Hand-over note after the visit to the performance company

They are two performers with understudies, staging a piece in which each feels what the other's body is doing. They need a wearable sensing torso brace: an adjustable brace that is worn over a thin top and carries open, visible electronics. Nothing on it moves the wearer. They want one pair a year, and the first pair is needed for rehearsals. Between shows each brace sits on a dress form in the foyer.

**What it does**
- It reads pressure at five places (two on each arm, one on the upper back) and bending at three (each arm and the nape).
- It returns the partner's signal by radio as harmless touch at four places on the back.
- Their software runs on a Mega 2560 board, 101.6 x 53.3 mm, which the brace must carry.
- Supply is 7.4 V nominal from their own button-top 18650 cells of 2.5 Ah. The power limit is 4 W, and a show lasts two hours.

**Fit and wear**
- The wearers' torsos differ by up to 30 mm in breadth and 60 mm from front to back. One brace must fit them all, set by hand or with simple tools.
- The rigid part may be no more than 500 mm high, so that they can sit. Mass is at most 2.2 kg.
- Arms must reach overhead with everything connected.
- Partners grab each other, so each fixing that holds it on must take a 200 N pull.
- No hard part may press on the back. Whatever gets sweaty must come off for washing.
- The wearer must be able to cut all power with one hand.

**Making and money**
- Aim for 2,500 euros a brace in parts and labour.
- The maker is a small prototype workshop. Its largest printing chamber is 380 x 380 x 280 mm, there is no money for moulds, and one person does the assembly.
- Use is indoors, on stage, under warm lights.

# The design

**1. What the brief asks of the structure**

Three demands pull against each other. The boards need a stiff base, the wearers differ by 30 mm in breadth and 60 mm in depth, and nothing hard may touch the back. The worst mechanical case is a 200 N snatch on one strap. The worst electrical case is everything on at once with full cells.

**2. Two shells, not a vest**

A fabric vest would fit everyone, but a 101.6 mm board on cloth flexes its plugs at every bend, and a snatch on the cloth goes into the wiring. I choose a rigid back shell for the electronics and a smaller front shell, joined by six side straps and two shoulder straps. The back shell is about 435 mm high, inside the 500 mm limit.

**3. Each shell is a centre plate with two sliding wings**

A one-piece back sized for the broadest wearer would stand 15 mm off each side of the narrowest. At about 340 mm wide, 435 mm high and over 100 mm deep it also would not fit the printing chamber. So each shell has three panels.

- Each wing slides 12 mm in and 8 mm out on a straight flank. Two wings give 2 x 20 x cos 11° = 39 mm of breadth, against 30 mm needed.
- The plate's straight flank ends 12 mm before the wing's does, so the wing's corner clears it when pushed fully in.
- The back wings start about 27 mm apart, measured at their inner edges, and still have about 3 mm between them at the narrowest setting.

**4. Panels in printed nylon**

Two braces a year cannot pay for six formers or moulds. All six panels are sintered PA12, 3 mm thick, with aluminium paint. Posts, strap seats, wire clips and cushion beds then cost no extra tooling. The tall back panels, about 410 mm long and under 200 mm wide, lie corner to corner in the chamber, which has a 537 mm diagonal. Rims are rounded, R1.2 on wings and R0.8 on plates.

**5. Holding the width**

Twenty M5 collar screws run in recessed slots, twelve behind and eight in front, into brass sleeve nuts pressed into the plates from inside. A hexagon flange in a pocket keeps each nut from turning.

- Clamp force: 0.5 N m / (0.2 x 5 mm) = 500 N a screw.
- Under the collar: 500 N / 42 mm² = 12 MPa on a recess floor 2 mm thick. This is why the torque is limited.
- Grip, taking friction as 0.2: 6 x 500 x 0.2 = 600 N on a back wing and 400 N on a front wing, against a 200 N snatch. That is with fresh clamping: nylon creeps, and at half the clamp a front wing is down to 200 N. The loss has to be measured warm, and a retightening interval set from it.

The slot ends are the stops.

**6. Straps and their anchors**

Ratchets would set the girth finely, but they add cost and hard lumps under the arms. I use 38 mm webbing with hook and loop on both faces, turned through a wire ring at each end. The side straps allow 80 mm of depth.

Each of the sixteen anchors is a folded stainless tab round a ring, held by one 5 mm rivet. At 200 N:

- Rivet in shear: 200 / 19.6 mm² = 10 MPa.
- Nylon round it: 200 / (5 x 4.4) = 9 MPa. The panel is thickened to 4.4 mm there, and a 15 mm washer backs the rolled end.
- Tab beside the rivet hole: 200 / (10.8 x 1.6) = 12 MPa.
- Ring, which is open where its ends meet inside the tab: 100 N a leg at a lever of about 12.6 mm = 1,260 N mm, over 2.65 mm³ = 475 MPa. Soft wire would yield, so the C45 ring must be hardened after bending and tempered to about 35 HRC, where it yields above 800 MPa, then nickel plated. The parts list doesn't call for the hardening yet.

The closure is the weaker link. On the middle strap, let out by 60 mm, about 44 mm of each fold still grips. Half the pull goes through the fold: 100 N / (4.4 x 3.8 cm) = 6 N/cm². This needs a test on the webbing bought.

**7. What touches the wearer**

Fourteen foam cushions, 6 mm thick, are glued to flat beds on the centre plates. Over them and the wings lie six foam liners, 5 mm thick, on hook strips, which peel off for washing. A snatch that presses the back shell on with 200 N gives about 8 kPa over some 250 cm² of foam. A channel about 40 mm wide stays open along the spine for air and wires.

**8. Touch output**

Electrodes would pass current through the wearer, so I use four coin vibration motors of 10 x 3 mm. Each sits on 3 mm of foam in a cut-out of its cushion, level with the surface, and gives way with the foam. Their drive board lies inside the spine plate under a screwed cover that takes the wearer's weight.

**9. Power**

Two cells in series give 7.4 V. The controller's regulator feeds only the controller, radio and sensor boards: (8.4 − 5) x 0.17 A = 0.6 W of heat at most, input diode included. Adding the motors' 0.32 A would bring that to 1.7 W, so they get their own 3 V step-down converter.

- Highest draw: 8.4 V x 0.35 A = 2.9 W.
- Two hours at 0.35 A take 0.7 Ah of 2.5 Ah.
- A protection board and a resettable fuse lie under the cell holder.
- A slide switch on the right flank, between two straps and under the hand, cuts everything, motors included.

**10. Boards and wires**

The controller and cells sit on the left back wing, the breadboard on the right. The five pressure boards and two of the three bend boards are stuck to the back wings; the nape's bend board hangs in its lead. Four slit wraps carry the harness outside, and the switch's wires cross inside the spine plate. Both have slack for the wings' travel.

The arm leads decide whether an arm can go overhead. A straight lead would go taut early, so each side's three pairs share a loop between arm and flank, from a tie on the wing's rim to a tape inside the upper arm. With the shoulder joint at height 905, the tie lies about 220 mm from it and the tape about 155 mm, so they never part by more than about 375 mm. I add 70 mm for the shoulder's rise and the armpit, and make the loop about 500 mm.

**Making**

- Panels and touch cover: sintered PA12. The centre plates are reamed for the sleeve nuts.
- Sleeve nuts: turned and knurled from hexagon brass bar.
- Tabs: laser-cut stainless sheet, folded. Rings: bent wire.
- Straps: cut from webbing.
- Liners: foam cut flat, then rolled warm. Cushions: foam cut flat.
- Sensor and touch boards: FR4, etched and assembled.
- Bought: controller, breadboard, radio, cell holder, switch, motors, film sensors, screws, rivets, ties and wraps.

**Assembly and service**

1. Close each tab round its ring and rivet it to its panel.
2. Press in the sleeve nuts, lay on the wings, set the width and tighten to 0.5 N m.
3. Fit the touch board, motors and their wires, then the cover.
4. Fit the controller, cell holder, switch, breadboard, radio and sensor boards. Plug in the harness and tie the arm leads.
5. Glue in the cushions, press in the wing liners, then the centre liners. Insert the cells.
6. Put both shells on the wearer and thread the straps. Tape on the films and arm leads, and close the four wraps round their wires.

The boards stand clear of the slot screws, so the width can be reset with only the power plug pulled. The cells come out for charging.

**Check against the brief**

- Breadth range 30 mm: met, 39 mm.
- Depth range 60 mm: met, 80 mm.
- Rigid height 500 mm: met, about 435 mm.
- Mass 2.2 kg: estimated at 1.9 kg, to be weighed.
- 200 N at each strap fixing: by calculation the rivet (10 of about 140 MPa) and tab (12 of about 210 MPa) hold, the ring only once hardened. Panel bending and the hook-and-loop closure are to be tested, with ribs or longer folds if they give.
- 7.4 V and 4 W: met, 2.9 W at most.
- Two-hour show: to be tested with the company's cells, since the session ends at 7.0 V.
- Eight sensing places and four touch places: met.
- Arms overhead: to be tested on each wearer.
- No hard part on the back: to be tested under a grab, above all at full width, where a gap of a few millimetres opens between the centre and wing liners, and over the touch cover, which has only the 5 mm liner on it. The centre liner must be widened to close the gap, and thickened if the cover is felt.
- Washable: met for the six liners and the straps, which come off; missed for the glued cushions behind the liners, which can only be wiped. Before release they need a fixing that comes off, and foam that stands washing.
- One-hand power cut: met.
- Warm stage lights: not shown. Cell and regulator temperatures have to be measured over a lit two-hour run.
- 2,500 euros: not costed. Printed panels, bought electronics and webbing closures serve it, but parts and hours have to be added up before release.

A weak spot I accept: changing an arm film means cutting a cable tie.

Weak spots that stay open:

- The slot screws have no locking patch. They must be checked with the torque driver before each show.
- The jumpers are not keyed. A swapped pair can ruin a board, so plugs and places must be marked.
- The webbing closure alone holds the girth. If it fails its pull test, it needs longer folds, or a buckle as well.

One I don't accept: the wraps hang untied and can be caught, and with partners who grab each other someone could be hurt. Before release each wrap must be tied down to the panels, clear of the slot screws, with the slack for the wings' slide lying flat. The model doesn't yet have this change or the one to the cushions: its wraps still hang untied, and its cushions are still the glued ones that can only be wiped.

design.py (build123d, millimetres) builds the pieces and their assembly, and ends with product, the parts list, where each made piece names the folder of its shop programs. Its other words: bodies: what moves as one, the first standing still; joins: how the copies of a body hold; joints: a tree, each at 0 in the pose drawn; stops: copies that meet at the end of a range; cables: drawn only; order: each copy with the way it comes from, and how far; show: about six seconds of the product at work; stands: false if it is held, hung or bolted down; slings: cloth or cord fast to two bodies; bends: pressed aside as the other moves; yearly: how many are made in a year; spec: the ratings, loads, sizes and flows of such a product; drives: what moves each axis. Part 1 of 4:

FILE: design.py
"""Wearable sensing brace: two adjustable shells, eight straps and open electronics, worn by a dress form."""

import functools
import itertools
import math
from collections import namedtuple

from build123d import *


# The wearer faces -x, with the left side toward -y. A place on a shell is (s, z): s runs round the body from the middle line.
LEFT, RIGHT = 1, -1
SIDES = (LEFT, RIGHT)

# Shells: each half has a straight flank on which the wing slides, a round corner and a straight side
WALL, RIM_R, PLATE_RIM_R = 3, 1.2, 0.8
Form = namedtuple("Form", "facing corner rows depth")
SLIDE_GAP = 0.1
FLANK_ANGLE = 11
SIDE_ANGLE = 70
SPINE_RADIUS = 60
TRAVEL_IN, TRAVEL_OUT = 12, 8
GIRTH_TRAVEL = 80
ROW_STEP = 40
# rows: height, distance of the flank from the pole, radius of the corner
BACK_ROWS = [(370, 166, 94), (410, 155, 93), (450, 147, 95), (490, 140, 83), (530, 135, 75), (570, 136, 73), (610, 138, 77),
             (650, 142, 85), (690, 147, 100), (730, 152, 115), (770, 158, 126), (810, 162, 131), (850, 163, 132)]
BELLY_ROWS = [(440, 112, 60), (480, 116, 62), (520, 120, 61), (560, 120, 58), (600, 118, 57), (640, 115, 55)]
BACK_WING = Form(1, 86, BACK_ROWS, 0)
FRONT_WING = Form(-1, 74, BELLY_ROWS + [(680, 127, 70), (720, 140, 84), (760, 146, 90)], 0)
SPINE_PLATE = Form(1, BACK_WING.corner - TRAVEL_IN, BACK_ROWS, WALL + SLIDE_GAP)
FRONT_PLATE = Form(-1, FRONT_WING.corner - TRAVEL_IN, BELLY_ROWS + [(680, 120, 60), (720, 125, 62), (760, 126, 62)], WALL + SLIDE_GAP)

# Outlines: (s, z, radius of that corner)
WING_EDGE = 15
WING_VIEW = 40  # a wing's rim is trimmed along this direction, and then rounded
BACK_WING_OUTLINE = [(WING_EDGE, 800, 24), (120, 758, 200), (222, 701, 20), (199, 540, 300), (217, 406, 52), (125, 384, 130), (50, 411, 120), (WING_EDGE, 413, 16)]
FRONT_WING_OUTLINE = [(WING_EDGE, 700, 14), (110, 717, 150), (203, 756, 24), (156, 620, 200), (156, 505, 60), (126, 460, 20), (80, 478, 80), (WING_EDGE, 484, 14)]
SPINE_OUTLINE = [(0, 811, 70), (49, 824, 6), (80, 807, 6), (92, 775, 60), (108, 742, 20), (68, 680, 30), (68, 640, 30), (88, 610, 20), (88, 565, 20),
                 (68, 540, 30), (68, 505, 30), (88, 475, 20), (88, 425, 25), (40, 412, 60), (0, 414, 60)]
FRONT_PLATE_OUTLINE = [(0, 732, 40), (30, 743, 6), (66, 727, 6), (76, 640, 100), (76, 500, 30), (50, 470, 30), (0, 466, 60)]

# Width adjustment: M5 collar screws in sleeve nuts, through recessed slots. Set to 0.5 N m with a torque driver, a screw clamps with 500 N.
# Its collar spreads that over 42 mm2 of the recess: 12 MPa, a quarter of the nylon's strength
BACK_SLOT_ROWS, BACK_SCREWS = (455, 589, 740), (32, 75)
FRONT_SLOT_ROWS = (532, 614)
FRONT_SCREWS = (32, 62)
SCREW_LENGTH, SCREW_HEAD_D, SCREW_HEAD_H, COLLAR_D, COLLAR_T = 8, 9.1, 3.95, 11.5, 1.35  # DIN 967 M5
SLEEVE_D, SLEEVE_LENGTH, SLEEVE_FLANGE_AF, SLEEVE_FLANGE_T, SLEEVE_THREAD = 7, 3.7, 10, 2.4, 5
SLEEVE_SEAT_D, SLEEVE_SEAT_DEPTH, SLEEVE_POCKET_AF, SLEEVE_POCKET_DEPTH = 16, 7, 10.4, 2.4
SLEEVE_CHAMFER, SLEEVE_PRESS, SLEEVE_KNURL = 0.3, 0.08, 3
SLOT_WIDTH, SLOT_END_PLAY = 5.6, 0.3
RECESS_WIDTH, RECESS_DEPTH, RECESS_TAIL = 12, 1, 11
SIGHT_HOLE_D, SPARE_HOLE_D = 5, 4

# Vents: staggered fields, (s, z) of the middle
VENT_D, VENT_COLUMN, VENT_ROW = 7, 15, 11.5
BACK_VENT_FIELDS = [(61, 662), (61, 521)]
BACK_VENT_PATTERN = [(i, j) for i in range(-2, 4) for j in range(-4, 5) if (i + j) % 2 == 0 and abs(i) + abs(j) <= 4]
FRONT_VENT_FIELDS = [(79, 573), (94, 652)]
FRONT_VENT_PATTERN = [(-3, -1), (-3, 1), (-2, 0), (-1, -1), (-1, 1), (1, 0)]
SPINE_VENTS = [(0, 801 - 20 * k) for k in range(4)] + [(0, 702 - 28 * k) for k in range(9)] + [(28, 789), (-28, 789)]
SPINE_VENT_D = 6
FRONT_PLATE_VENTS = [(0, 500 + 28 * k) for k in range(8)]

# Buckles: a folded tab, a wire ring and one rivet
TAB_T, TAB_WIDTH, TAB_REACH, TAB_END_R, TAB_SHOULDER = 0.8, 35, 19, 8, 5.5
KNUCKLE_R, KNUCKLE_SLOPE = 1.8, 45
KNUCKLE_Z = TAB_T + KNUCKLE_R
RING_WIRE, RING_WIDTH, RING_PITCH, RING_CORNER = 3, 43, 15, 3.5
RING_GAP = 0.4
TAB_SWING, ANCHOR_NEWTONS = 70, 200  # the angle at which a tab is hung on its ring, and the pull that it must bear
RIVET_D, RIVET_HEAD_D, RIVET_HEAD_H, RIVET_HOLE = 5, 9, 2, 5.2
RIVET_LENGTH, RIVET_BORE, RIVET_BORE_DEPTH, RIVET_ROLL_D, RIVET_ROLL_H = 10, 3.5, 1.5, 7.5, 1
WASHER_D, WASHER_BORE, WASHER_T = 15, 5.3, 1.2  # ISO 7093 M5
TAB_SEAT_D, TAB_SEAT_RISE, RIVET_SEAT_D, RIVET_SEAT_T = 15, 0.7, 17, 4.4
RIVET_GRIP = 2 * TAB_T + RIVET_SEAT_T + WASHER_T  # leaves 2.8 of the hollow end to roll over

# Straps of 38 mm webbing: rear rivet, front rivet, the points (x, y, z, radius) over which it bends, how far each end is folded back,
# whether the front end is folded over or under, and the angle by which the front ring stands out of its line where it rests on the wing.
Strap = namedtuple("Strap", "rear front over rear_fold front_fold front_lap front_lift", defaults=[0])
OVER, UNDER = 1, -1
WEBBING_WIDTH, WEBBING_T, BIGHT_R, BIGHT_SLOPE, LAYER_GAP = 38, 1.2, 1.75, 25, 0.15
STRAPS = {
    "upper": Strap((BACK_WING, 131, 652), (FRONT_WING, 110, 687), [(68, -156, 649, 8), (30, -168, 649, 8)], 110, 75, UNDER, 12),
    "middle": Strap((BACK_WING, 126, 563), (FRONT_WING, 117, 608), [(56, -154, 576, 8), (33, -158, 581, 8)], 100, 65, UNDER),
    "lower": Strap((BACK_WING, 131, 460), (FRONT_WING, 108, 518), [(66, -160, 477, 8), (33, -165, 484, 8)], 100, 80, UNDER, 4),
    "shoulder": Strap((SPINE_PLATE, 58, 802), (FRONT_PLATE, 39, 714), [(138, -118, 929, 60), (85, -134, 970, 50), (-3, -136, 967, 50), (-79, -95, 851, 100)], 55, 170, OVER),
}

# Liners: one for each panel, cut flat from fabric-faced foam, rolled to the panel and standing past its rim. They hang on hook strips and peel off
# to be washed. A wing's liner moves with its wing, and slides behind the centre liner. Their edge binding is left off
LINER_T, LINER_CORNER, LINER_TIP_R = 5, 15, 6
AIR_HOLE_D, AIR_HOLE_STEP, AIR_HOLE_MARGIN = 3.6, 7, 8  # the smallest hole that the laser cuts in this foam
# Two darts part each into three bands, which stay one piece at a bridge: on the middle line, or along a wing liner's side edge
DART, LINER_BRIDGE, LINER_RIDGE_R = 5, 22, 30
# From the bridge on, a band has a flat flank, a roll (turn, radius, skew) and a tip that is cut on a slant
Band = namedtuple("Band", "flank turn radius skew tip slant")
OUTER_EDGES = (0, None, 1)  # of each band, from the lowest up: its lower edge, none, its upper edge
# A liner: where its lower dart begins, the way that it faces and leans there, the folds at its two darts, the height of its middle band,
# and how far its lower and upper edge lie from the darts at the bridge and at the end of each step
Liner = namedtuple("Liner", "shell at heading lean folds waist hem crown bands")
LINERS = {
    "back": Liner(SPINE_PLATE, (115.5, 0, 510), 0, 10, (10.5, 6.5), 95, (116, 117, 118, 123, 124, 126), (202, 203, 202, 184, 181, 175),
                  [Band(62, 14, 22, 4, 11, 0), Band(52, 16, 42, 2, 14, 0), Band(61, 17, 28, 3, 11, 5)]),
    "front": Liner(FRONT_PLATE, (-99.5, 0, 545), 0, -3.5, (-6.5, 9), 85, (88,) * 6, (99, 98, 97, 91, 89, 87), [Band(40, 23, 25, 0, 12, 0)] * 3),
    "back wing": Liner(BACK_WING, (22, -149.5, 515), SIDE_ANGLE, 7.5, (8, 11.5), 95, (125, 133, 143, 143, 135), (117, 126, 134, 152, 163),
                       [Band(33, 37, 56, -2, 11, -8), Band(29, 36, 62, 1, 11, 1), Band(26, 31, 80, -6, 11, 3)]),
    "front wing": Liner(FRONT_WING, (-26, -122, 545), SIDE_ANGLE, 0, (0, 14), 95, (97, 94, 91, 89, 87), (115, 114, 95, 80, 66),
                        [Band(27, 33, 30, 5, 11, 4), Band(24, 32, 36, 0, 11, 0), Band(27, 32, 29, 4, 11, 15)]),
}
HOOK_LENGTH, HOOK_WIDTH, HOOK_T, LAND_MARGIN = 50, 20, 2, 1
# hook strips on the left of each liner: s, z, turn
HOOKS = {"back": [(44, 549, 0), (53, 767, 90)], "front": [(46, 576, 0), (44, 671, 0)],
         "back wing": [(186, 480, 0), (196, 660, 0)], "front wing": [(141, 535, 0), (156, 690, 0)]}

# Cushions fill the room between each centre plate and its liner, so that the wearer bears on foam only. Each is glued to a flat bed on the plate.
# Between the left and the right ones a channel stays open, for air, for the wires and to spare the spine
CUSHION_T, CUSHION_CORNER, CUSHION_PLAY, CHANNEL = 6, 3, 1, 22
Cushion = namedtuple("Cushion", "liner sides outline")
CUSHIONS = {
    "Hip cushion": Cushion("back", SIDES, [(CHANNEL, 416), (66, 422), (66, 505), (CHANNEL, 505)]),
    "Waist cushion": Cushion("back", SIDES, [(CHANNEL, 517), (66, 517), (66, 609), (CHANNEL, 609)]),
    "Left rib cushion": Cushion("back", (LEFT,), [(CHANNEL, 615), (66, 615), (66, 649), (CHANNEL, 649)]),
    "Right rib cushion": Cushion("back", (RIGHT,), [(CHANNEL, 615), (66, 615), (66, 730), (CHANNEL, 730)]),
    "Shoulder cushion": Cushion("back", SIDES, [(CHANNEL, 738), (84, 738), (84, 784), (CHANNEL, 784)]),
    "Belly cushion": Cushion("front", SIDES, [(CHANNEL, 473), (47, 475), (68, 497), (68, 535), (CHANNEL, 535)]),
    "Midriff cushion": Cushion("front", SIDES, [(CHANNEL, 551), (68, 551), (68, 634), (CHANNEL, 634)]),
    "Chest cushion": Cushion("front", SIDES, [(CHANNEL, 640), (66, 640), (66, 704), (CHANNEL, 704)]),
}
HOOK_PAD_T = CUSHION_T - HOOK_T

# rows: height, front, back, half width, fullness
SEAT_ROWS = [(385, -91, 100, 128, 2.3), (392, -106, 116, 143, 2.4)]
# Under the brace the form and its top fill the liners. Rows: height, and how far the belly stands forward of the front liner
TRUNK_ROWS = [(412, 21), (437, 16), (460, 3), (485, 0), (515, 0), (545, 0), (580, 0), (620, 0), (660, 0), (700, 1), (745, 2)]
UNDER_WING_LINER, UNDER_CENTRE_LINER = 13.5, 19.5  # from the outside of a wing
HIP_HEIGHT, BUST_HEIGHT = 425, 680  # below and above these the shells flare away from the form
CHEST_ROWS = [(790, -103, 136, 163, 2.3),
              (830, -96, 139, 178, 2.1), (870, -76, 141, 194, 2.2), (900, -57, 138, 200, 2.3), (925, -43, 133, 196, 2.3), (945, -36, 129, 176, 2.3),
              (962, -36, 127, 144, 2.2), (976, -37, 123, 108, 2.1), (990, -38, 116, 88, 2), (1006, -40, 106, 80, 2)]
NECK_ROWS = [(1006, -38, 99, 73, 2), (1035, -44, 84, 65, 2), (1065, -47, 69, 58, 2), (1095, -49, 54, 53, 2)]
NECK_TOP, NECK_TILT = (4, 0, 1077), 14
# head rows lie parallel to the top of the neck, and are measured from its middle
HEAD_ROWS = [(0, -52, 53, 50, 2), (8, -54, 55, 50, 2), (16, -66, 57, 51, 2), (21, -87, 58, 54, 2.1), (30, -95, 61, 58, 2.2), (55, -98, 76, 67, 2.2), (85, -97, 94, 75, 2.1), (115, -93, 104, 80, 2),
             (145, -85, 106, 80, 2), (175, -70, 101, 74, 2), (199, -48, 89, 60, 2), (215, -22, 74, 44, 2), (225, 5, 56, 24, 2), (228, 25, 40, 7, 2)]
# sleeve rows: height, x and y of the middle, half length, half thickness, turn
SLEEVE_ROWS = {
    LEFT: [(245, 2, -211, 31, 14, 30), (318, 7, -209, 38, 15, 30), (400, 12, -207, 44, 17, 26), (480, 19, -206, 49, 18, 20), (560, 23, -205, 52, 20, 12), (640, 24, -204, 54, 21, 5),
           (700, 24, -202, 56, 21, 2), (760, 26, -197, 58, 22, 0), (820, 31, -189, 60, 26, -3), (870, 38, -181, 60, 32, -5), (905, 44, -175, 54, 33, -5), (928, 47, -168, 40, 25, -5), (938, 48, -162, 18, 12, -5)],
    RIGHT: [(262, 64, 202, 29, 13, -15), (330, 57, 202, 34, 14, -15), (400, 49, 202, 41, 15, -15), (480, 40, 201, 46, 16, -12), (560, 34, 199, 50, 17, -8), (640, 32, 198, 52, 18, -5),
            (700, 33, 198, 54, 19, -3), (760, 36, 196, 56, 21, -2), (820, 40, 190, 58, 26, 0), (870, 43, 182, 58, 31, 2), (905, 46, 174, 53, 32, 5), (928, 47, 168, 40, 25, 5), (938, 48, 162, 18, 12, 5)],
}
TAIL_ROWS = [(266, 36, -50, 8, 4, 20), (274, 36, -50, 24, 9, 20), (295, 38, -50, 37, 13, 20), (330, 42, -50, 46, 16, 20), (365, 44, -50, 54, 20, 20), (400, 44, -50, 58, 24, 20)]
SEAM_R, COLLAR_ROW, CUFF_ROW = 1.2, -3, 1  # the top's collar and cuffs are sewn on at these rows
NECK_SEAM_X, NECK_SEAM_LEAN, NECK_SEAM = 35, 11, 1.5
POLE_D, POLE_SOCKET = 25, 60
FOOT_D, FOOT_T = 340, 12

# Electrics. Boards lie on adhesive foam pads; x runs along a board, from its sensor end to its output end.
PITCH, PIN, BOARD_T = 2.54, 0.64, 1.6  # 0.1 inch headers
PIN_HOLE_D, PIN_SETBACK, PIN_REACH, PIN_TAIL, PLUG_LENGTH = 1.0, 1.5, 6, 1.4, 14
CRIMP_ROOM, CONTACT_GRIP = 1.8, 0.02
PIN_SEAT = PIN - CONTACT_GRIP
PAD_T, SMALL_PAD, LARGE_PAD, PAD_CORNER, PAD_SINK, BOARD_SINK = 3, (22, 12), (36, 30), 1.5, 0.1, 0.25
PRESSURE_BOARD, BEND_BOARD, TOUCH_BOARD, TOUCH_BOARD_T, BOARD_CORNER = (32, 14), (32, 20), (30, 38), 1.0, 1
BOARD_HOLE_D, BOARD_HOLE_X = 3.2, 8.5
OUTPUT_X, INPUT_X = 14.2, -14.2
TRIMMER_SIZE, TRIMMER_AT, TRIMMER_PINS = (7, 6.6, 4.8), (-2.5, 2.5), [(-PITCH, 0), (0, PITCH), (PITCH, 0)]  # Bourns 3362P
GAIN_TRIMMER_SIZE, GAIN_TRIMMER_AT, GAIN_TRIMMER_PINS = (9.5, 4.8, 10), (-10, 6.8), [(-PITCH, 0), (0, 0), (PITCH, 0)]  # Bourns 3296W
TRIMMER_LEG_D, TRIMMER_HOLE_D = 0.5, 0.8
# A bend strip's leads end in a keyed JST PH plug, whose crimps hold them by their insulation
STRIP_SOCKET_AT, STRIP_SOCKET_SIZE, STRIP_MOUTH, STRIP_PITCH = (-12, -1), (7.6, 5.9, 4.8), 6.25, 2
STRIP_PLUG_SIZE, STRIP_NOSE_SIZE, STRIP_CRIMP_SIZE = (2, 5.8, 4.5), (4.85, 4.8, 3.5), (4, 1.5, 2)
STRIP_PINS = [(0, side * STRIP_PITCH / 2) for side in SIDES]
WING_NAME = {LEFT: "left back wing", RIGHT: "right back wing"}
# boards on the wings: side, s, z, direction of the output end
PRESSURE_PLACES = [(LEFT, 116, 710, -94), (LEFT, 141, 688, -146), (RIGHT, 119, 713, -94), (RIGHT, 141, 688, -146)]
# The fifth board sits above the top slot, and only its plug crosses it, where neither screw ever comes
PRESSURE_PLACES += [(RIGHT, (sum(BACK_SCREWS) + TRAVEL_IN - TRAVEL_OUT) / 2, 761, -90)]
BEND_PLACES = [(LEFT, 128, 607, 110), (RIGHT, 132, 609, 100)]
NAPE_BOARD_AT = Pos(155, -36, 846) * Rot(-20, 0, 0) * Rot(0, 0, 90)  # it hangs in its lead
THIN_PAD, THIN_PAD_T = (15, 11), 1

# Inside the spine plate: the touch board under its cover, four motors, and ties and clips for their wires
TOUCH_BOARD_PLACE, TOUCH_SINK, TOUCH_PLAY = (43, 692), 0.5, 0.3
TOUCH_MOUTH, TOUCH_PITCH, TOUCH_WIRE_Z = 18.5, 1.0, 1.45  # JST SH sockets at the upper and lower edge
TOUCH_WAYS, TOUCH_SOCKET_DEPTH = {6: (-6, 1), 8: (5, -1), 2: (-7, -1)}, 4.25  # ways: x and edge
TOUCH_PLUG_T, TOUCH_PLUG_LENGTH, TOUCH_NOSE_T, TOUCH_NOSE_LENGTH = 2.8, 2.2, 1.6, 2.8
COVER_SIZE, COVER_WALL, COVER_CORNER, COVER_SEAT, COVER_PEG = (33, 50, 5.3), 1.2, 2.5, 0.2, 2.4
COVER_SCREW_X, COVER_BOSS_HEIGHT, COVER_HOLE_D = 20, 3, 2.5  # the screws' points end inside the plate, clear of the wing that slides on it
COVER_SCREWS = [(side * COVER_SCREW_X, 0) for side in SIDES]
PLUG_STOP = 0.5  # how far a plug can back out of its socket before it meets the cover
MOTOR_D, MOTOR_T, MOTOR_RUN, MOTOR_HEIGHTS = 10, 3, 36, (630, 489)
MOTOR_PAD_D, MOTOR_PAD_T = 11, CUSHION_T - MOTOR_T
CLIP_REACH, CLIP_WIDTH, CLIP_T, CLIP_GAP, CLIP_BARB = 7, 4, 1.5, 2.2, 1.5
HARNESS_LANE, SUPPLY_LANE, MOTOR_LANE, SWITCH_LANE_Z = 14, -14, 14, 511
GROUND_BOW = [(-2, 499), (6, 506), (-4, 514)]  # s and z: slack in the touch board's ground wire, for the left wing's travel
CLIPS = [(HARNESS_LANE, 756, 0), (-44, SWITCH_LANE_Z, 90), *((lane, z, 0) for lane in (SUPPLY_LANE, MOTOR_LANE) for z in (530, 605))]  # s, z, turn
# The wires of each plug lie side by side on a saddle, and a cable tie squeezes them onto it by a fifth: a pull ends there, short of the crimps
TIES = {6: (HARNESS_LANE, 798), 8: (MOTOR_LANE, 643), 2: (SUPPLY_LANE, 643)}  # ways: s and z
SADDLE_SIZE, SADDLE_TUNNEL = (7, 9), (3.5, 1.6)
TIE_WIDTH, TIE_T, TIE_HEAD, TIE_HEIGHT, TIE_SQUEEZE = 2.5, 1, (3.5, 4.5, 4.1), 3.7, 0.2

# At every width a driver reaches each slot screw and runs it out of its nut past these three, once the power plug is pulled; they stand a few millimetres aside for it
CONTROLLER_PLACE, BREADBOARD_PLACE, HOLDER_PLACE = (44, 647), (43, 540), (46, 483)
# Mega 2560 board and its hole pattern, from the corner at the power socket; of its parts only the larger ones
CONTROLLER_SIZE = (101.6, 53.3)
CONTROLLER_HOLES, CONTROLLER_HOLE_D = [(14, 2.5), (15.2, 50.8), (90.2, 50.8), (96.5, 2.5)], 3.2
ANALOG_Y, DIGITAL_Y, HEADER_HEIGHT = PITCH, 20 * PITCH, 8.5
POWER_X, ANALOG_X, UPPER_ANALOG_X, DIGITAL_X, SERIAL_X, DOUBLE_X = 11 * PITCH, 20 * PITCH, 29 * PITCH, 18 * PITCH, 27 * PITCH, 37.5 * PITCH
SHORT_DIGITAL_X = 18.8
USB_SIZE, USB_AT = (16, 12, 11), (1.7, 38.1)
JACK_SIZE, JACK_AT, JACK_AXIS, JACK_DEPTH = (14, 9, 11), (4.8, 7.6), 6.5, 9.5
BARREL_D, BARREL_BORE, POWER_PLUG_D, POWER_PLUG_LENGTH = 5.5, 2.1, 10, 22  # 5.5 x 2.1 barrel plug
CHIPS = [(52, 28, 14, 14, 1.2), (24, 36, 10, 4, 1.6), (8, 18, 3.5, 6.5, 1.6), (78, 28, 6, 6, 3.5), (68, 28, 7.6, 5, 2.5)]  # x, y, length, width, height
CAPACITOR_D, CAPACITOR_HEIGHT, CAPACITORS = 6.3, 5.4, [(18, 9.5), (25.5, 9.5)]
LAMP_SIZE, LAMP_AT = (2, 1.25, 0.8), (37, 20)
POST_D, POST_HEIGHT, POST_HOLE_D, POST_HOLE_DEPTH = 6, 5, 1.7, 5.8
BREADBOARD_SIZE, BREADBOARD_ROWS, CONTACT_HOLE, CONTACT_DEPTH = (82, 55, 8.5), 30, 1.0, 6.5
RAIL_SEAM_Y, RAIL_SEAM, LUG_X, LUG_SIZE = 18, 0.5, 27, (4, 1.6, 6)
RAIL_Y, RAIL_GROUP = (8.5 * PITCH, 9.5 * PITCH), 5
RAIL_GROUP_X = [k * (RAIL_GROUP + 1) * PITCH for k in range(-2, 3)]
CELL_D, CELL_LENGTH, BUTTON_D, BUTTON_H, CELL_PITCH, CELL_AXIS = 18.4, 65, 6.6, 1.2, 19.6, 10.7  # 18650 with a button top
HOLDER_SIZE, HOLDER_END, HOLDER_SHOULDER_R, EYELET_D, EYELET_HEAD_D = (76, 41, 19), 2.5, 5, 3, 5
EYELET_WELL_D, EYELET_SINK, LEAD_SLOT = 5.4, 1.5, (7, 2.4)  # the eyelets lie below the end faces, and the leads leave through the floor
CHEEK_GAP, CHEEK_T, CHEEK_PLAY = 8, 2.5, 0.3  # a reversed cell stops on the cheeks, 0.6 short of the plus leaf
SCREW_GUARD_D, SCREW_GUARD_BORE, SCREW_GUARD_H = 6.2, 4.6, 2.2
# Each cell snaps between the middle rib and two fingers, which wrap 217 degrees of it and must spring 0.7 aside
CELL_BAY = 18.7  # takes the largest 18650 cell, 18.6 across
CATCH_RISE, CATCH_LEAD, FINGER_X, FINGER_WIDTH, FINGER_SLOT = 3, 1.5, 24, 12, 1
CONTACT_T, CONTACT_WIDTH, CONTACT_HEIGHT, CONTACT_PRESS = 0.3, 7, 14, 0.3
HOLDER_LIFT, HOLDER_SCREW_X, HOLDER_FEET = 4.5, 12, [(x, y) for x in (-19, 31) for y in (-15, 15)]
PROTECTOR_SIZE, FUSE_SIZE, FUSE_X = (11, 36, 2.5), (10, 8, 2.5), 23  # under the holder
# The stop switch sits on the right flank, between two straps, under the wearer's hand
SWITCH_PLACE, SWITCH_SIZE, SLIDER_SIZE, SWITCH_TRAVEL = (180, 528), (13, 7, 6.5), (4, 4, 6), 3
SWITCH_SINK, SWITCH_WALL, SWITCH_PLAY, SWITCH_WINDOW, SLIDER_SINK = 1, 2, 0.15, (11, 5), 2
RADIO_SIZE, RADIO_PLACE = (15, 11, 4), (46, 535)

# Film sensors: all are stuck to the wearer with double-sided skin tape.
# A clear sleeve is glued and shrunk over each tail and its two soldered leads
LEAD_SLEEVE_GRIP, LEAD_SLEEVE_LENGTH, LEAD_SLEEVE_WALL = 8, 12, 0.4
TAPE_SIZE = (12, 6, 0.2)
FILM_T, FILM_PAD_D, FILM_TAIL_WIDTH, STRIP_WIDTH = 0.5, 14, 6.5, 7
# steps along each film: (length, angle by which it curls, skew)
ARM_FILM = [(12, 0, 0), (20, 28, 0), (18, 0, 0)]
BACK_FILM = [(6, 0, 0), (10, 9, 0), (34, 0, 0)]
ARM_STRIP, NAPE_STRIP = [(104, 0, 0)], [(14, 0, 0), (14, -19, -9), (12, 0, 0), (14, -20, -2), (20, 0, 0)]
ARM_TAPES, NAPE_TAPES = [10, 52, 88], [7, 34, 60]  # a strip is taped at both ends and in the middle
ARM_FILM_PLACES = [(LEFT, 8, 763, -10), (LEFT, 27, 630, -36), (RIGHT, 30, 632, -50)]  # side, x, z, direction of the tail
ARM_FILM_PLACES += [(RIGHT, *ARM_FILM_PLACES[0][1:3], 35)]  # the upper film on the right arm lies opposite its twin
ARM_STRIP_PLACES = {LEFT: (9, 684, -85), RIGHT: (10, 684, -89)}  # x and z of the middle, direction
BACK_FILM_PLACE, NAPE_STRIP_PLACE, NAPE_STRIP_TURN = (1, 953), (10, 1029), 177  # y and z, and the direction of the strip's tail

# An arm's three leads share a service loop that hangs between arm and flank, and pays out until the arm stands overhead. It runs from a cable tie
# round the wing's front rim to a tape inside the upper arm, so it pulls on no plug or film. A second tape holds the two lower leads
LEAD_TIE_PLACE, LEAD_TIE_SPAN = (216, 689), 10.5  # s and z, and from the tie's slot to the rim
LEAD_TAPE_SIZE = (19, 25)
LEAD_TAPES = {6: (-2, 762, 0), 4: (18, 625, -90)}  # wires under the tape: x, z and their direction
LEAD_RISER = [(12, -166, 622), (8, -173, 664), (12, -173, 699), (25, -175, 711), (38, -174, 703)]  # of the two lower leads, up to the tie
LEAD_LOOP = [(37, -174, 669), (32, -174, 630), (27, -175, 560), (22, -174, 497), (4, -171, 480), (-13, -170, 497), (-17, -172, 600), (-24, -179, 715), (-25, -183, 751)]
LEAD_DROP = [(20, -175, 748), (19, -178, 715)]  # of the two lower leads, from tape to tape

# Cable wraps: slit tube, cut across at even steps but for a spine
WRAP_D, WRAP_WALL, WRAP_PITCH, WRAP_CUT, WRAP_SPINE, WRAP_SLIT = 17, 1, 21.5, 1.8, 2.5, 0.8
WRAP_GAPE = 0.6  # the share of a bend that the cuts take up
# points of their middle lines
WRAPS = {
    "spine": [(168, 16, 797), (173, 17, 755), (181, 24, 670), (190, 33, 607), (196, 46, 545)],
    "left": [(149, -134, 653), (157, -144, 612), (170, -149, 567), (181, -137, 523), (190, -112, 485), (195, -66, 468), (194, -19, 477), (186, 16, 499), (180, 29, 512)],
    "controller": [(187, -22, 636), (187, -37, 597), (182, -52, 558), (177, -61, 513), (174, -57, 478), (173, -36, 451), (171, -1, 440), (167, 34, 450), (161, 55, 478), (158, 58, 514)],
    "right": [(130, 148, 665), (134, 157, 598), (141, 160, 558), (154, 152, 518), (169, 127, 487), (183, 88, 471), (192, 46, 467)],
}
WIRE_D, SUPPLY_WIRE_D, THIN_WIRE_D, MOTOR_WIRE_D = 1.4, 1.6, 0.8, 0.6  # 26, 22, 28 and 32 AWG; a JST SH crimp takes insulation of 0.4 to 0.8
TOUCH_WIRE_D = {6: THIN_WIRE_D, 8: MOTOR_WIRE_D, 2: THIN_WIRE_D}


def ray(degrees):
    """Cosine and sine of an angle."""
    return math.cos(math.radians(degrees)), math.sin(math.radians(degrees))


def sizes_at(rows, z):
    """A shell's flank distance and corner radius at any height, on a smooth curve along its rows."""
    k = min(max(int((z - rows[0][0]) // ROW_STEP), 0), len(rows) - 2)
    t = (z - rows[k][0]) / ROW_STEP
    padded = [[2 * a - b for a, b in zip(rows[0], rows[1])], *rows, [2 * a - b for a, b in zip(rows[-1], rows[-2])]]
    weights = ((1 - t) ** 3, 3 * t**3 - 6 * t**2 + 4, -3 * t**3 + 3 * t**2 + 3 * t + 1, t**3)
    return [sum(w * row[i] for w, row in zip(weights, padded[k:])) / 6 for i in (1, 2)]


def corner_end(shell, z):
    return shell.corner + sizes_at(shell.rows, z)[1] * math.radians(SIDE_ANGLE - FLANK_ANGLE)


def spot(shell, s, z, lift=0.0):
    """The point (s, z) on the outside of a shell, or lifted off it; a negative s lies on the right."""
    reach, radius = sizes_at(shell.rows, z)
    along, lift = abs(s), lift - shell.depth
    heading = min(max(FLANK_ANGLE + math.degrees((along - shell.corner) / radius), FLANK_ANGLE), SIDE_ANGLE)
    flank, side = min(along, shell.corner), max(along - corner_end(shell, z), 0)
    (c0, s0), (c1, s1) = ray(FLANK_ANGLE), ray(heading)
    x = reach - flank * s0 - radius * (c0 - c1) - side * s1 + lift * c1
    y = flank * c0 + radius * (s1 - s0) + side * c1 + lift * s1
    return Vector(shell.facing * x, -y if s >= 0 else y, z)


def seat(shell, s, z, lift=0.0, turn=0.0):
    """The plane that touches a shell at (s, z): x runs away from the middle line, turned upward by turn, and z points out."""
    along, up = spot(shell, s * 1.001 + 1e-3, z) - spot(shell, s, z), spot(shell, s, z + 0.1) - spot(shell, s, z - 0.1)
    along = along.normalized()
    up = (up - along * up.dot(along)).normalized()
    out = up.cross(along) * (shell.facing if s >= 0 else -shell.facing)
    cos, sin = ray(turn)
    return Plane(spot(shell, s, z) + out * lift, x_dir=along * cos + up * sin, z_dir=out)


def sided(thing, side):
    """A point or plane of the left side, or its twin on the right."""
    if isinstance(thing, Plane):
        return Plane(sided(thing.origin, side), x_dir=sided(thing.x_dir, side), z_dir=sided(thing.z_dir, side))
    x, y, z = thing
    return Vector(x, y * side, z)


def wall_section(shell, z, end, whole, lifts):
    """A level cut through a wing, or through a whole centre plate, as far as s = end."""
    with BuildLine() as wall:
        tips = []
        for lift in lifts:
            at = lambda s: spot(shell, s, z, lift)
            start = SPINE_RADIUS * math.tan(math.radians(FLANK_ANGLE)) if whole else 1
            bend = min(corner_end(shell, z), end)
            for side in SIDES if whole else (LEFT,):
                Line(at(side * start), at(side * shell.corner))
                ThreePointArc(at(side * shell.corner), at(side * (shell.corner + bend) / 2), at(side * bend))
                if end > bend:
                    Line(at(side * bend), at(side * end))
            if whole:
                TangentArc(at(start), at(-start), tangent=at(start) - at(shell.corner))
            tips.append((at(-end if whole else start), at(end)))
        for outer, inner in zip(*tips):
            Line(outer, inner)
    return Face(wall.wire())


def wall_sections(shell, outline, end, whole=False, lifts=(0, -WALL)):
    low, high = min(z for _, z, _ in outline) - 5, max(z for _, z, _ in outline) + 5
    count = round((high - low) / 16)
    return [wall_section(shell, low + (high - low) * k / count, end, whole, lifts) for k in range(count + 1)]


def rim(shell, outline, view):
    """A panel's outline as seen from the direction view (degrees from its middle line), on a plane through the pole."""
    cos, sin = ray(view)
    plane = Plane((0, 0, 0), x_dir=(0, 0, 1), z_dir=(shell.facing * cos, -sin, 0))
    with BuildLine() as flat:
        FilletPolyline([(s, z) for s, z, _ in outline], radius=[r for _, _, r in outline], close=True)
    with BuildLine() as seen:
        for edge in flat.edges():
            count = max(4, round(edge.length / 12))
            places = [edge @ (k / count) for k in range(count + 1)]
            points = [spot(shell, p.X, p.Y) for p in places]
            Spline([p - plane.z_dir * p.dot(plane.z_dir) for p in points])
    return Face(seen.wire()), plane.z_dir * 250


def both_halves(outline):
    return outline + [(-s, z, r) for s, z, r in outline[-2:0:-1]]


def trimmed_wall(shell, outline, view, edge_r):
    """A wall cut to its outline, with both edges of the rim rounded. Seen from the middle line, it has both halves."""
    whole = view == 0
    with BuildPart() as wall:
        loft(wall_sections(shell, outline, max(s for s, _, _ in outline) + 15, whole))
        face, way = rim(shell, both_halves(outline) if whole else outline, view)
        extrude(face, amount=way.length, dir=way, mode=Mode.INTERSECT)
        cut_edges = wall.faces().filter_by(GeomType.EXTRUSION).edges()
        fillet([edge for edge in wall.faces().filter_by(GeomType.BSPLINE).edges() if edge in cut_edges], edge_r)
    return wall.part


def within(shell, s, z, turn=0.0):
    """A place on the inside of a panel, with z toward the wearer."""
    return seat(shell, s, z, -WALL, turn).location * Rot(180, 0, 0)


def vents(fields, pattern):
    return [(s + i * VENT_COLUMN, z + j * VENT_ROW) for s, z in fields for i, j in pattern]


def own(home, part):
    """The part about its own origin, which lies at home in the product."""
    with BuildPart() as moved:
        with Locations(home.inverse()):
            add(part)
    return moved.part


# A band of webbing or film is a row of steps (length, angle, skew) along its middle: flat, or rolled up by angle about a slanting line.
def bend(angle, radius, skew=0.0):
    return radius * math.radians(abs(angle)) / ray(skew)[0], angle, skew


def flat(length):
    return length, 0, 0


def bend_radius(step):
    length, angle, skew = step
    return length * ray(skew)[0] / math.radians(angle)


def advance(step, part=1.0):
    """From the start of a step to a place part of the way along it."""
    length, angle, skew = step
    if not angle:
        return Pos(length * part)
    cos, sin = ray(skew)
    axis, radius = Vector(sin, cos), bend_radius(step)
    return Pos(0, 0, radius) * Location((0, 0, 0), axis, -angle * part) * Pos(0, 0, -radius) * Pos(axis * (length * part * sin))


def walk(start, steps):
    return functools.reduce(lambda place, step: place * advance(step), steps, start)


def rulings(steps, edges):
    """For each step, the straight lines across the band: (place, distance along, slant, low edge, high edge)."""
    place, run, out = Location(), 0, []
    for k, step in enumerate(steps):
        length, angle, skew = step
        count = max(4, math.ceil(abs(angle) / 12)) if angle else 1
        before, after = (skew, skew) if angle else (steps[k - 1][2] if k else 0, steps[k + 1][2] if k + 1 < len(steps) else skew)
        parts = [i / count for i in range(count + 1)]
        out.append([(place * advance(step, f), run + length * f, math.tan(math.radians(after if f else before)), *edges(run + length * f)) for f in parts])
        place, run = place * advance(step), run + length
    return out


def band(steps, thickness, edges):
    """The solid band, from the origin along x: one loft for each step, closed at the two tips."""

    def cut(place, _, slant, low, high):
        corners = [(y * slant, y, z * thickness / 2) for y, z in ((low, -1), (high, -1), (high, 1), (low, 1))]
        return Wire.make_polygon([(place * Pos(corner)).position for corner in corners])

    cuts = [[cut(*line) for line in lines] for lines in rulings(steps, edges)]
    skin = [face for wires in cuts for face in Shell.make_loft(wires).faces()]
    with BuildPart() as strip:
        add(Solid(Shell([Face(cuts[0][0]), *skin, Face(cuts[-1][-1])])).fix())
    return strip.part


def even_edges(width):
    return lambda run: (-width / 2, width / 2)


BIGHT_MID = BIGHT_R + WEBBING_T / 2


def buckle(anchor, toward, lap=OVER, lift=0):
    """Planes of the tab and the ring on an anchor, swung so that the strap runs straight toward a point; and the place where the strap leaves the ring."""
    base, aim = seat(*anchor, TAB_SEAT_RISE), Vector(toward[:3])
    for _ in range(4):
        pull = aim - base.origin
        tab = Plane(base.origin, x_dir=pull - base.z_dir * pull.dot(base.z_dir), z_dir=base.z_dir)
        pivot = tab.from_local_coords((TAB_REACH, 0, KNUCKLE_Z))
        line = Plane(pivot, x_dir=aim - pivot, z_dir=(aim - pivot).cross(tab.y_dir))
        aim = Vector(toward[:3]) + line.z_dir * (BIGHT_MID * lap - RING_PITCH * ray(lift)[1])
    ring = line.location * Rot(0, -lift, 0)
    return tab, Plane(ring), ring * Pos(RING_PITCH) * Rot(0, lift, 0) * Pos(0, 0, -BIGHT_MID * lap)


def buckles(strap):
    return buckle(strap.rear, strap.over[0]), buckle(strap.front, strap.over[-1], strap.front_lap, strap.front_lift)


def taut_run(strap):
    """Where a strap leaves the rear ring, and its steps from there to the front ring."""
    start, end = (leaving for _, _, leaving in buckles(strap))
    points, place, steps = [Vector(p[:3]) for p in strap.over] + [end.position], start, []
    for corner, onward, (*_, radius) in zip(points, points[1:], strap.over):
        here = Plane(place)
        ahead = here.to_local_coords(corner).X
        way = (here.to_local_coords(onward) - Vector(ahead, 0)).normalized()
        skew = math.degrees(math.atan2(way.Y, 1 - way.X))
        cos, sin = ray(skew)
        angle = math.degrees(math.atan2(way.Z, way.X * cos - way.Y * sin))
        steps += [flat(ahead - radius * math.tan(math.radians(abs(angle) / 2)) / cos), bend(angle, radius, skew)]
        place = walk(place, steps[-2:])
    return start, steps + [flat(Plane(place).to_local_coords(end.position).X)]


def folded_end(run, length, lap=OVER):
    """Round the ring's bar, and back for length along the outside or the inside of the run."""
    cos, sin = ray(BIGHT_SLOPE)
    layer = WEBBING_T + LAYER_GAP
    slope = (2 * BIGHT_MID * cos - layer) / sin
    steps = [bend(lap * (180 + BIGHT_SLOPE), BIGHT_MID), flat(slope), bend(-lap * BIGHT_SLOPE, BIGHT_MID)]
    skip = 2 * BIGHT_MID * sin + slope * cos
    for straight, curve in zip(run[::2], run[1::2] + [None]):
        if curve is None or length <= straight[0] + curve[0] + WEBBING_WIDTH / 2:
            return steps + [flat(min(length, straight[0]) - skip)]
        steps += [flat(straight[0] - skip), bend(-curve[1], abs(bend_radius(curve) - lap * layer), -curve[2])]
        length, skip = length - straight[0] - curve[0], 0


def strap_path(name):
    """The place of a left strap's rear tip, and all its steps from there."""
    strap = STRAPS[name]
    start, run = taut_run(strap)
    rear = folded_end(run, strap.rear_fold)
    tip = walk(start * Rot(0, 0, 180), rear) * Rot(0, 0, 180)
    return tip, rear[::-1] + run + folded_end(run[::-1], strap.front_fold, strap.front_lap)


def liner_at(name, side=LEFT):
    """A liner's own y axis runs up its lowest band, and its z axis points out from the wearer."""
    liner = LINERS[name]
    (cos, sin), (level, rise) = ray(liner.heading), ray(liner.lean)
    out = Vector(liner.shell.facing * cos * level, -side * sin * level, rise)
    return Plane(sided(liner.at, side), x_dir=Vector(0, 0, 1).cross(out), z_dir=out).location


def liner_hands(name, side):
    """The ways along x in which a liner's bands run from the bridge."""
    return (LINERS[name].shell.facing * side,) if LINERS[name].heading else SIDES


def shaped_edges(steps, lows, highs):
    """Edges that run straight from the end of one step to the end of the next."""
    runs = [0, *itertools.accumulate(length for length, _, _ in steps)]

    def edges(run):
        k = sum(run > end for end in runs[1:-1])
        return [edge[k] + (edge[k + 1] - edge[k]) * (run - runs[k]) / steps[k][0] for edge in (lows, highs)]

    return edges


def liner_bands(name):
    """A liner's three bands, from the lowest up: steps and edges."""
    liner = LINERS[name]
    ridge, level = [] if liner.heading else [bend(-FLANK_ANGLE, LINER_RIDGE_R)], [0] * len(liner.hem)
    paths = [[flat(LINER_BRIDGE), *ridge, flat(rib.flank), bend(-rib.turn, rib.radius, rib.skew), (rib.tip, 0, rib.slant)] for rib in liner.bands]
    spans = (([-depth for depth in liner.hem], level), (level, [liner.waist] * len(level)), (level, liner.crown))
    return [(steps, shaped_edges(steps, *span)) for steps, span in zip(paths, spans)]


def liner_darts(name):
    """The two darts: how far each lies above the origin of the band under it, and the bridge's step across it."""
    return [(height, (DART, fold, 0)) for height, fold in zip((0, LINERS[name].waist), LINERS[name].folds)]


def band_places(name):
    across = lambda place, dart: place * Pos(0, dart[0]) * Rot(0, 0, 90) * advance(dart[1]) * Rot(0, 0, -90)
    return list(itertools.accumulate(liner_darts(name), across, initial=Location()))


def air_holes(steps, edges, upper):
    """Two staggered rows along the lower or the upper edge of a band, in the flat."""
    edge = [(run + span[upper] * slant, span[upper]) for lines in rulings(steps, edges) for _, run, slant, *span in lines]
    holes = []
    for k, x in enumerate(range(AIR_HOLE_STEP + AIR_HOLE_MARGIN, int(edge[-1][0]) - 2 * AIR_HOLE_MARGIN, AIR_HOLE_STEP)):
        (x0, y0), (x1, y1) = next(pair for pair in zip(edge, edge[1:]) if pair[1][0] > x)
        inset = AIR_HOLE_MARGIN + k % 2 * AIR_HOLE_STEP
        holes.append((x, round(y0 + (y1 - y0) * (x - x0) / (x1 - x0) + (-inset if upper else inset), 1)))
    return holes


def on_band(steps, x, y):
    """The place on a rolled band that lies at (x, y) in the flat."""
    step, *rest = steps
    slant = math.tan(math.radians(step[2] if step[1] or not rest else rest[0][2]))
    if rest and x - y * slant > step[0]:
        return advance(step) * on_band(rest, x - step[0], y)
    return advance(step, (x - y * slant) / step[0]) * Pos(y * slant, y)

def on_liner(name, s, z, turn=0):
    """The place on a liner's flank that lies under the point (s, z) of its panel, with z toward the wearer; and how far it is from there to the middle of the wall."""
    shell, side = LINERS[name].shell, LEFT if s > 0 else RIGHT
    flanks = [Plane(liner_at(name, shell.facing) * walk(place, steps[:-3])).offset(LINER_T / 2) for place, (steps, _) in zip(band_places(name), liner_bands(name))]
    flank = flanks[sum(above.origin.Z < z for above in flanks[1:])]
    flank, root = sided(flank, side if flank.origin.Y < 0 else -side), seat(shell, s, z, -WALL / 2, turn)
    out, reach = flank.z_dir, flank.to_local_coords(root.origin).Z
    return Plane(root.origin - out * reach, x_dir=root.x_dir - out * root.x_dir.dot(out), z_dir=-out).location, reach


def level_loop(points):
    with BuildLine() as line:
        Spline(points, periodic=True)
    loop = line.edge()
    return Face(Wire([loop.trim(k / 4, (k + 1) / 4) for k in range(4)]))


def oval(plane, half_x, half_y, fullness=2.0):
    """An ellipse, or a fuller oval."""
    swell = lambda v: math.copysign(abs(v) ** (2 / fullness), v)
    return level_loop([plane.from_local_coords((half_x * swell(cos), half_y * swell(sin))) for cos, sin in map(ray, range(0, 360, 15))])


def trunk_section(z, belly, base):
    """A level cut through the wearer that lies in the liners, and under the side straps between them."""
    hips, ribs, chest = max(z, HIP_HEIGHT), max(z, BELLY_ROWS[0][0]), FRONT_WING._replace(rows=FRONT_PLATE.rows)
    rear = [spot(BACK_WING, s, hips, -UNDER_CENTRE_LINER) for s in (32, 66, 100, 134)] + [spot(BACK_WING, s, hips, -UNDER_WING_LINER) for s in (166, 194)]
    front = [spot(FRONT_WING, s, min(ribs, BUST_HEIGHT), -UNDER_WING_LINER) for s in (182, 146)] + [spot(chest, s, ribs, -UNDER_CENTRE_LINER) for s in (104, 68, 32)]
    half = [Vector(p.X - forward, p.Y, z - base) for points, forward in ((rear, 0), (front, belly)) for p in points]
    ends = [sided(p, 0) for p in (half[0], half[-1])]
    return level_loop([ends[0], *(sided(p, RIGHT) for p in half), ends[1], *half[::-1]])


def body_sections(rows, base=0):
    return [oval(Plane(((front + back) / 2, 0, z - base)), (back - front) / 2, half, fullness) for z, front, back, half, fullness in rows]


def cloth_sections(rows, base):
    return [oval(Plane((x, y, z - base), x_dir=(*ray(turn), 0)), long, thick) for z, x, y, long, thick, turn in rows]


# Where the panels' own origins lie. The tall back panels lie corner to corner in the printer's room.
SPINE_HOME = Pos(130, 0, 620) * Rot(0, 45, 0)
BACK_WING_HOME = {side: Pos(100, -100 * side, 590) * Rot(0, 0, -WING_VIEW * side) * Rot(0, 45, 0) for side in SIDES}
FRONT_PLATE_HOME = Pos(-110, 0, 600)
FRONT_WING_HOME = {side: Pos(-90, -80 * side, 600) for side in SIDES}
FROM_TOP = (Align.CENTER, Align.CENTER, Align.MAX)
FROM_BASE = (Align.CENTER, Align.CENTER, Align.MIN)


def anchors(shell):
    return [seat(*anchor, TAB_SEAT_RISE) for strap in STRAPS.values() for anchor in (strap.rear, strap.front) if anchor[0] == shell]


def screw_seats(wing, rows, screws):
    return [seat(wing, s, z) for z in rows for s in screws]


def with_anchors(panel, planes):
    """A flat seat under each tab, a second for the rivet's washer, and the rivet hole."""
    with BuildPart() as anchored:
        add(panel)
        with Locations(planes):
            Cylinder(TAB_SEAT_D / 2, RIVET_SEAT_T / 2, align=FROM_TOP)
            with Locations((0, 0, -RIVET_SEAT_T)):
                Cylinder(RIVET_SEAT_D / 2, RIVET_SEAT_T / 2, align=FROM_BASE)
            Cylinder(RIVET_HOLE / 2, 4 * WALL, mode=Mode.SUBTRACT)
    return anchored.part


def sleeve_seats(wing_shell, rows, screws):
    """Where the flanges of a centre plate's sleeve nuts bear."""
    return [sided(plane, side).offset(-SLEEVE_SEAT_DEPTH) for plane in screw_seats(wing_shell, rows, screws) for side in SIDES]


def hook_seats(name, side):
    """Where the hook strips on one side of a liner are stuck, and how far each seat is from the middle of the wall."""
    return [(place * Pos(0, 0, -HOOK_T), reach - HOOK_T) for place, reach in (on_liner(name, side * s, z, turn) for s, z, turn in HOOKS[name])]


def lands(size, seats):
    """Flat-topped rises for pads of this size, rooted in the wall under them."""
    with BuildPart() as rises:
        for place, depth in seats:
            with BuildSketch(Plane(place)):
                RectangleRounded(size[0] + 2 * LAND_MARGIN, size[1] + 2 * LAND_MARGIN, PAD_CORNER + LAND_MARGIN)
            extrude(amount=-depth)
    return rises.part


def cushion_at(name, side=LEFT):
    """The middle plane of a cushion, which lies flat under its liner's flank. On the right it is turned over."""
    s, z = (sum(values) / len(values) for values in zip(*CUSHIONS[name].outline))
    return on_liner(CUSHIONS[name].liner, side * s, z)[0] * Pos(0, 0, -CUSHION_T / 2) * Rot(0 if side == LEFT else 180, 0, 0)


def on_cushion(name, point):
    """Where a point of the left half lies on a cushion's blank."""
    x, y, _ = Plane(cushion_at(name)).to_local_coords(point)
    return x, y


def cushion_outline(name):
    shell = LINERS[CUSHIONS[name].liner].shell
    with BuildSketch() as outline:
        with BuildLine():
            FilletPolyline([on_cushion(name, spot(shell, s, z, -WALL)) for s, z in CUSHIONS[name].outline], radius=CUSHION_CORNER, close=True)
        make_face()
    return outline.sketch


def cushion_bed(name):
    """A low rise that levels the plate's inside under a cushion."""
    liner_name, sides, outline = CUSHIONS[name]
    shell, top = LINERS[liner_name].shell, Plane(cushion_at(name)).offset(-CUSHION_T / 2)
    with BuildPart() as bed:
        loft(wall_sections(shell, [(s, z, 0) for s, z in outline], shell.corner + 15, lifts=(-WALL / 2, -WALL - CUSHION_T)))
        extrude(top * cushion_outline(name), amount=CUSHION_T, dir=-top.z_dir, mode=Mode.INTERSECT)
        if RIGHT in sides:
            mirror(about=Plane.XZ, mode=Mode.ADD if LEFT in sides else Mode.REPLACE)
    return bed.part


def wing(shell, outline, rows, screws, holes, liner_name):
    """A left wing, in its place on the wearer."""
    first, last = screws[0] - TRAVEL_OUT, screws[-1] + TRAVEL_IN
    with BuildPart() as panel:
        add(trimmed_wall(shell, outline, WING_VIEW, RIM_R))
        add(lands((HOOK_WIDTH, HOOK_LENGTH), hook_seats(liner_name, LEFT)))
        for z in rows:
            with BuildSketch(seat(shell, first, z, -RECESS_DEPTH)):
                with Locations(((last - first) / 2, 0)):
                    SlotCenterToCenter(last - first, RECESS_WIDTH)
            extrude(amount=WALL, mode=Mode.SUBTRACT)
            with BuildSketch(seat(shell, last + RECESS_TAIL / 2, z, -RECESS_DEPTH - SLIDE_GAP)):
                SlotCenterToCenter(RECESS_TAIL, RECESS_WIDTH - 0.5)
            extrude(amount=WALL, mode=Mode.SUBTRACT)
            with BuildSketch(seat(shell, (first + last) / 2, z)):
                SlotOverall(last - first + SLEEVE_THREAD + SLOT_END_PLAY, SLOT_WIDTH)
            extrude(amount=2 * WALL, both=True, mode=Mode.SUBTRACT)
        with Locations([seat(shell, last + RECESS_TAIL, z) for z in rows]):
            Cylinder(SIGHT_HOLE_D / 2, 4 * WALL, mode=Mode.SUBTRACT)
        with Locations([seat(shell, s, z) for s, z in holes]):
            Cylinder(VENT_D / 2, 4 * WALL, mode=Mode.SUBTRACT)
    return with_anchors(panel.part, anchors(shell))


def sleeve_room():
    """A hexagon pocket for a sleeve nut's flange, and its hole with a lead-in."""
    with BuildPart() as room:
        with BuildSketch():
            RegularPolygon(SLEEVE_POCKET_AF / 2, 6, major_radius=False)
        extrude(amount=-2 * SLEEVE_POCKET_DEPTH)
        Cylinder(SLEEVE_D / 2, 2 * WALL, align=FROM_BASE)
        Cone(SLEEVE_D / 2 + SLEEVE_CHAMFER, SLEEVE_D / 2 - SLEEVE_CHAMFER, 2 * SLEEVE_CHAMFER, align=FROM_BASE)
    return room.part


def plate(shell, outline, wing_shell, rows, screws, holes, liner_name):
    """A centre plate, in its place on the wearer."""
    sleeves = sleeve_seats(wing_shell, rows, screws)
    middles = [seat(wing_shell, side * sum(screws) / 2, z) for z in rows for side in SIDES]
    through = [Plane(sided(spot(shell, s, z), bool(s)), z_dir=(1, 0, 0)) for s, z in holes]
    with BuildPart() as panel:
        add(trimmed_wall(shell, outline, 0, PLATE_RIM_R))
        add([cushion_bed(name) for name in CUSHIONS if CUSHIONS[name].liner == liner_name])
        with Locations([plane.offset(-SLEEVE_POCKET_DEPTH) for plane in sleeves]):
            Cylinder(SLEEVE_SEAT_D / 2, SLEEVE_POCKET_DEPTH + WALL * 2 / 3, align=FROM_BASE)
        with Locations(sleeves):
            add(sleeve_room(), mode=Mode.SUBTRACT)
        with Locations(middles):
            Cylinder(SPARE_HOLE_D / 2, 6 * WALL, mode=Mode.SUBTRACT)
        with Locations(through):
            Cylinder(SPINE_VENT_D / 2, 6 * WALL, mode=Mode.SUBTRACT)
    return with_anchors(panel.part, [sided(plane, side) for plane in anchors(shell) for side in SIDES])


@functools.cache
def back_wing():
    """With a slot for the tie of the arm's leads."""
    length, width = SADDLE_TUNNEL
    with BuildPart() as panel:
        add(wing(BACK_WING, BACK_WING_OUTLINE, BACK_SLOT_ROWS, BACK_SCREWS, vents(BACK_VENT_FIELDS, BACK_VENT_PATTERN), "back wing"))
        with Locations(LEAD_TIE_AT[LEFT] * Pos((LEAD_TIE_SPAN + width) / 2)):
            Box(width, length, 4 * WALL, mode=Mode.SUBTRACT)
    return panel.part


@functools.cache
def front_wing():
    return wing(FRONT_WING, FRONT_WING_OUTLINE, FRONT_SLOT_ROWS, FRONT_SCREWS, vents(FRONT_VENT_FIELDS, FRONT_VENT_PATTERN), "front wing")


def wire_clip():
    """A finger with a barb, under which wires are slipped from the side; they run along y."""
    near, far = -CLIP_REACH / 2, CLIP_REACH / 2
    with BuildPart() as clip:
        with BuildSketch(Plane.XZ):
            Polygon((near - CLIP_T, -WALL / 3), (near, -WALL / 3), (near, CLIP_GAP), (far, CLIP_GAP), (far, CLIP_GAP - CLIP_BARB),
                    (far + CLIP_T, CLIP_GAP), (far + CLIP_T, CLIP_GAP + CLIP_T), (near - CLIP_T, CLIP_GAP + CLIP_T), align=None)
        extrude(amount=CLIP_WIDTH / 2, both=True)
    return clip.part


def saddle_top(ways):
    return TIE_HEIGHT - TOUCH_WIRE_D[ways] * (1 - TIE_SQUEEZE)


def tie_saddle(ways):
    """A bridge: the wires run over it along y, and the tie passes under it."""
    with BuildPart() as saddle:
        with Locations((0, 0, saddle_top(ways))):
            Box(*SADDLE_SIZE, saddle_top(ways) + WALL / 3, align=FROM_TOP)
        fillet(saddle.edges().filter_by(Axis.X).group_by(Axis.Z)[-1], TIE_T)
        Box(SADDLE_SIZE[0], SADDLE_TUNNEL[0], 2 * SADDLE_TUNNEL[1], mode=Mode.SUBTRACT)
    return saddle.part


def plug_stops():
    """Behind each plug, cover and bed leave a slit that passes its wires but not its housing: x, y, width, length, and the slit's lower and upper height."""
    middle, near, far = TOUCH_BOARD_T + TOUCH_WIRE_Z - TOUCH_SINK, TOUCH_MOUTH + TOUCH_PLUG_LENGTH + PLUG_STOP, COVER_SIZE[1] / 2
    return [(x, edge * (near + far) / 2, (n + 1) * TOUCH_PITCH, far - near, *(middle + way * (TOUCH_WIRE_D[n] + TOUCH_PLAY) / 2 for way in (-1, 1)))
            for n, (x, edge) in TOUCH_WAYS.items()]


def touch_bed():
    """What the touch cover closes on: a land, the lower halves of the plug stops, and bosses for its two screws."""
    with BuildPart() as bed:
        add(lands(COVER_SIZE, [(Location(), WALL * 2 / 3)]))
        for x, y, width, length, low, _ in plug_stops():
            with Locations((x, y)):
                Box(width - 2 * TOUCH_PLAY, length, low, align=FROM_BASE)
        with Locations([(x, y, COVER_BOSS_HEIGHT) for x, y in COVER_SCREWS]):
            Cylinder(POST_D / 2, COVER_BOSS_HEIGHT + WALL / 3, align=FROM_TOP)
    return bed.part


def make_spine_plate():
    """Inside, it carries the beds of the touch board and the cushions, the tie saddles and the wire clips."""
    clip = wire_clip()
    with BuildPart() as panel:
        add(plate(SPINE_PLATE, SPINE_OUTLINE, BACK_WING, BACK_SLOT_ROWS, BACK_SCREWS, SPINE_VENTS, "back"))
        add([COVER_AT * touch_bed(), *(within(SPINE_PLATE, s, z, turn) * clip for s, z, turn in CLIPS)])
        add([place * tie_saddle(ways) for ways, place in TIE_AT.items()])
        with BuildSketch(Plane(COVER_AT)):
            RectangleRounded(*(side + 2 * TOUCH_PLAY for side in TOUCH_BOARD), BOARD_CORNER)
        extrude(amount=-TOUCH_SINK, mode=Mode.SUBTRACT)
        with Locations([COVER_AT * Pos(screw) for screw in COVER_SCREWS]):
            Cylinder(POST_HOLE_D / 2, 4 * WALL, mode=Mode.SUBTRACT)
    return own(SPINE_HOME, panel.part)


def make_front_plate():
    return own(FRONT_PLATE_HOME, plate(FRONT_PLATE, FRONT_PLATE_OUTLINE, FRONT_WING, FRONT_SLOT_ROWS, FRONT_SCREWS, FRONT_PLATE_VENTS, "front"))


def make_left_back_wing():
    """With posts for the controller and for the cell holder."""
    posts = [CONTROLLER_AT * Pos(x, y) for x, y in CONTROLLER_HOLES] + HOLDER_POSTS
    with BuildPart() as panel:
        add(back_wing())
        with Locations(posts + [HOLDER_AT * Pos(foot) for foot in HOLDER_FEET]):
            Cylinder(POST_D / 2, POST_HEIGHT + WALL / 3, align=FROM_TOP)
        with Locations(posts):
            Cylinder(POST_HOLE_D / 2, POST_HOLE_DEPTH, align=FROM_TOP, mode=Mode.SUBTRACT)
    return own(BACK_WING_HOME[LEFT], panel.part)


def make_right_back_wing():
    """With a well for the stop switch, whose wires leave through its floor."""
    length, width, height = SWITCH_SIZE
    with BuildPart() as panel:
        mirror(back_wing(), about=Plane.XZ)
        with BuildSketch(Plane(SWITCH_AT)):
            RectangleRounded(length + 2 * SWITCH_WALL, width + 2 * SWITCH_WALL, SWITCH_WALL)
        extrude(amount=height)
        with Locations(SWITCH_AT):
            Box(length + 2 * SWITCH_PLAY, width + 2 * SWITCH_PLAY, 2 * height, align=FROM_BASE, mode=Mode.SUBTRACT)
            Box(*SWITCH_WINDOW, 2 * WALL, mode=Mode.SUBTRACT)
    return own(BACK_WING_HOME[RIGHT], panel.part)


def make_left_front_wing():
    return own(FRONT_WING_HOME[LEFT], front_wing())


def make_right_front_wing():
    with BuildPart() as panel:
        mirror(front_wing(), about=Plane.XZ)
    return own(FRONT_WING_HOME[RIGHT], panel.part)


def make_sleeve_nut():
    """Pressed into the plate's reamed hole from inside on its knurl, and ending just under the wing. The hexagon keeps it from turning. Tapped M5."""
    with BuildPart() as nut:
        Cylinder(SLEEVE_D / 2, SLEEVE_LENGTH, align=FROM_BASE)
        Cylinder((SLEEVE_D + SLEEVE_PRESS) / 2, SLEEVE_KNURL, align=FROM_BASE)
        with BuildSketch():
            RegularPolygon(SLEEVE_FLANGE_AF / 2, 6, major_radius=False)
        extrude(amount=-SLEEVE_FLANGE_T)
        chamfer(nut.edges().group_by(Axis.Z)[-1], SLEEVE_CHAMFER)
        Hole(SLEEVE_THREAD / 2)
    return nut.part
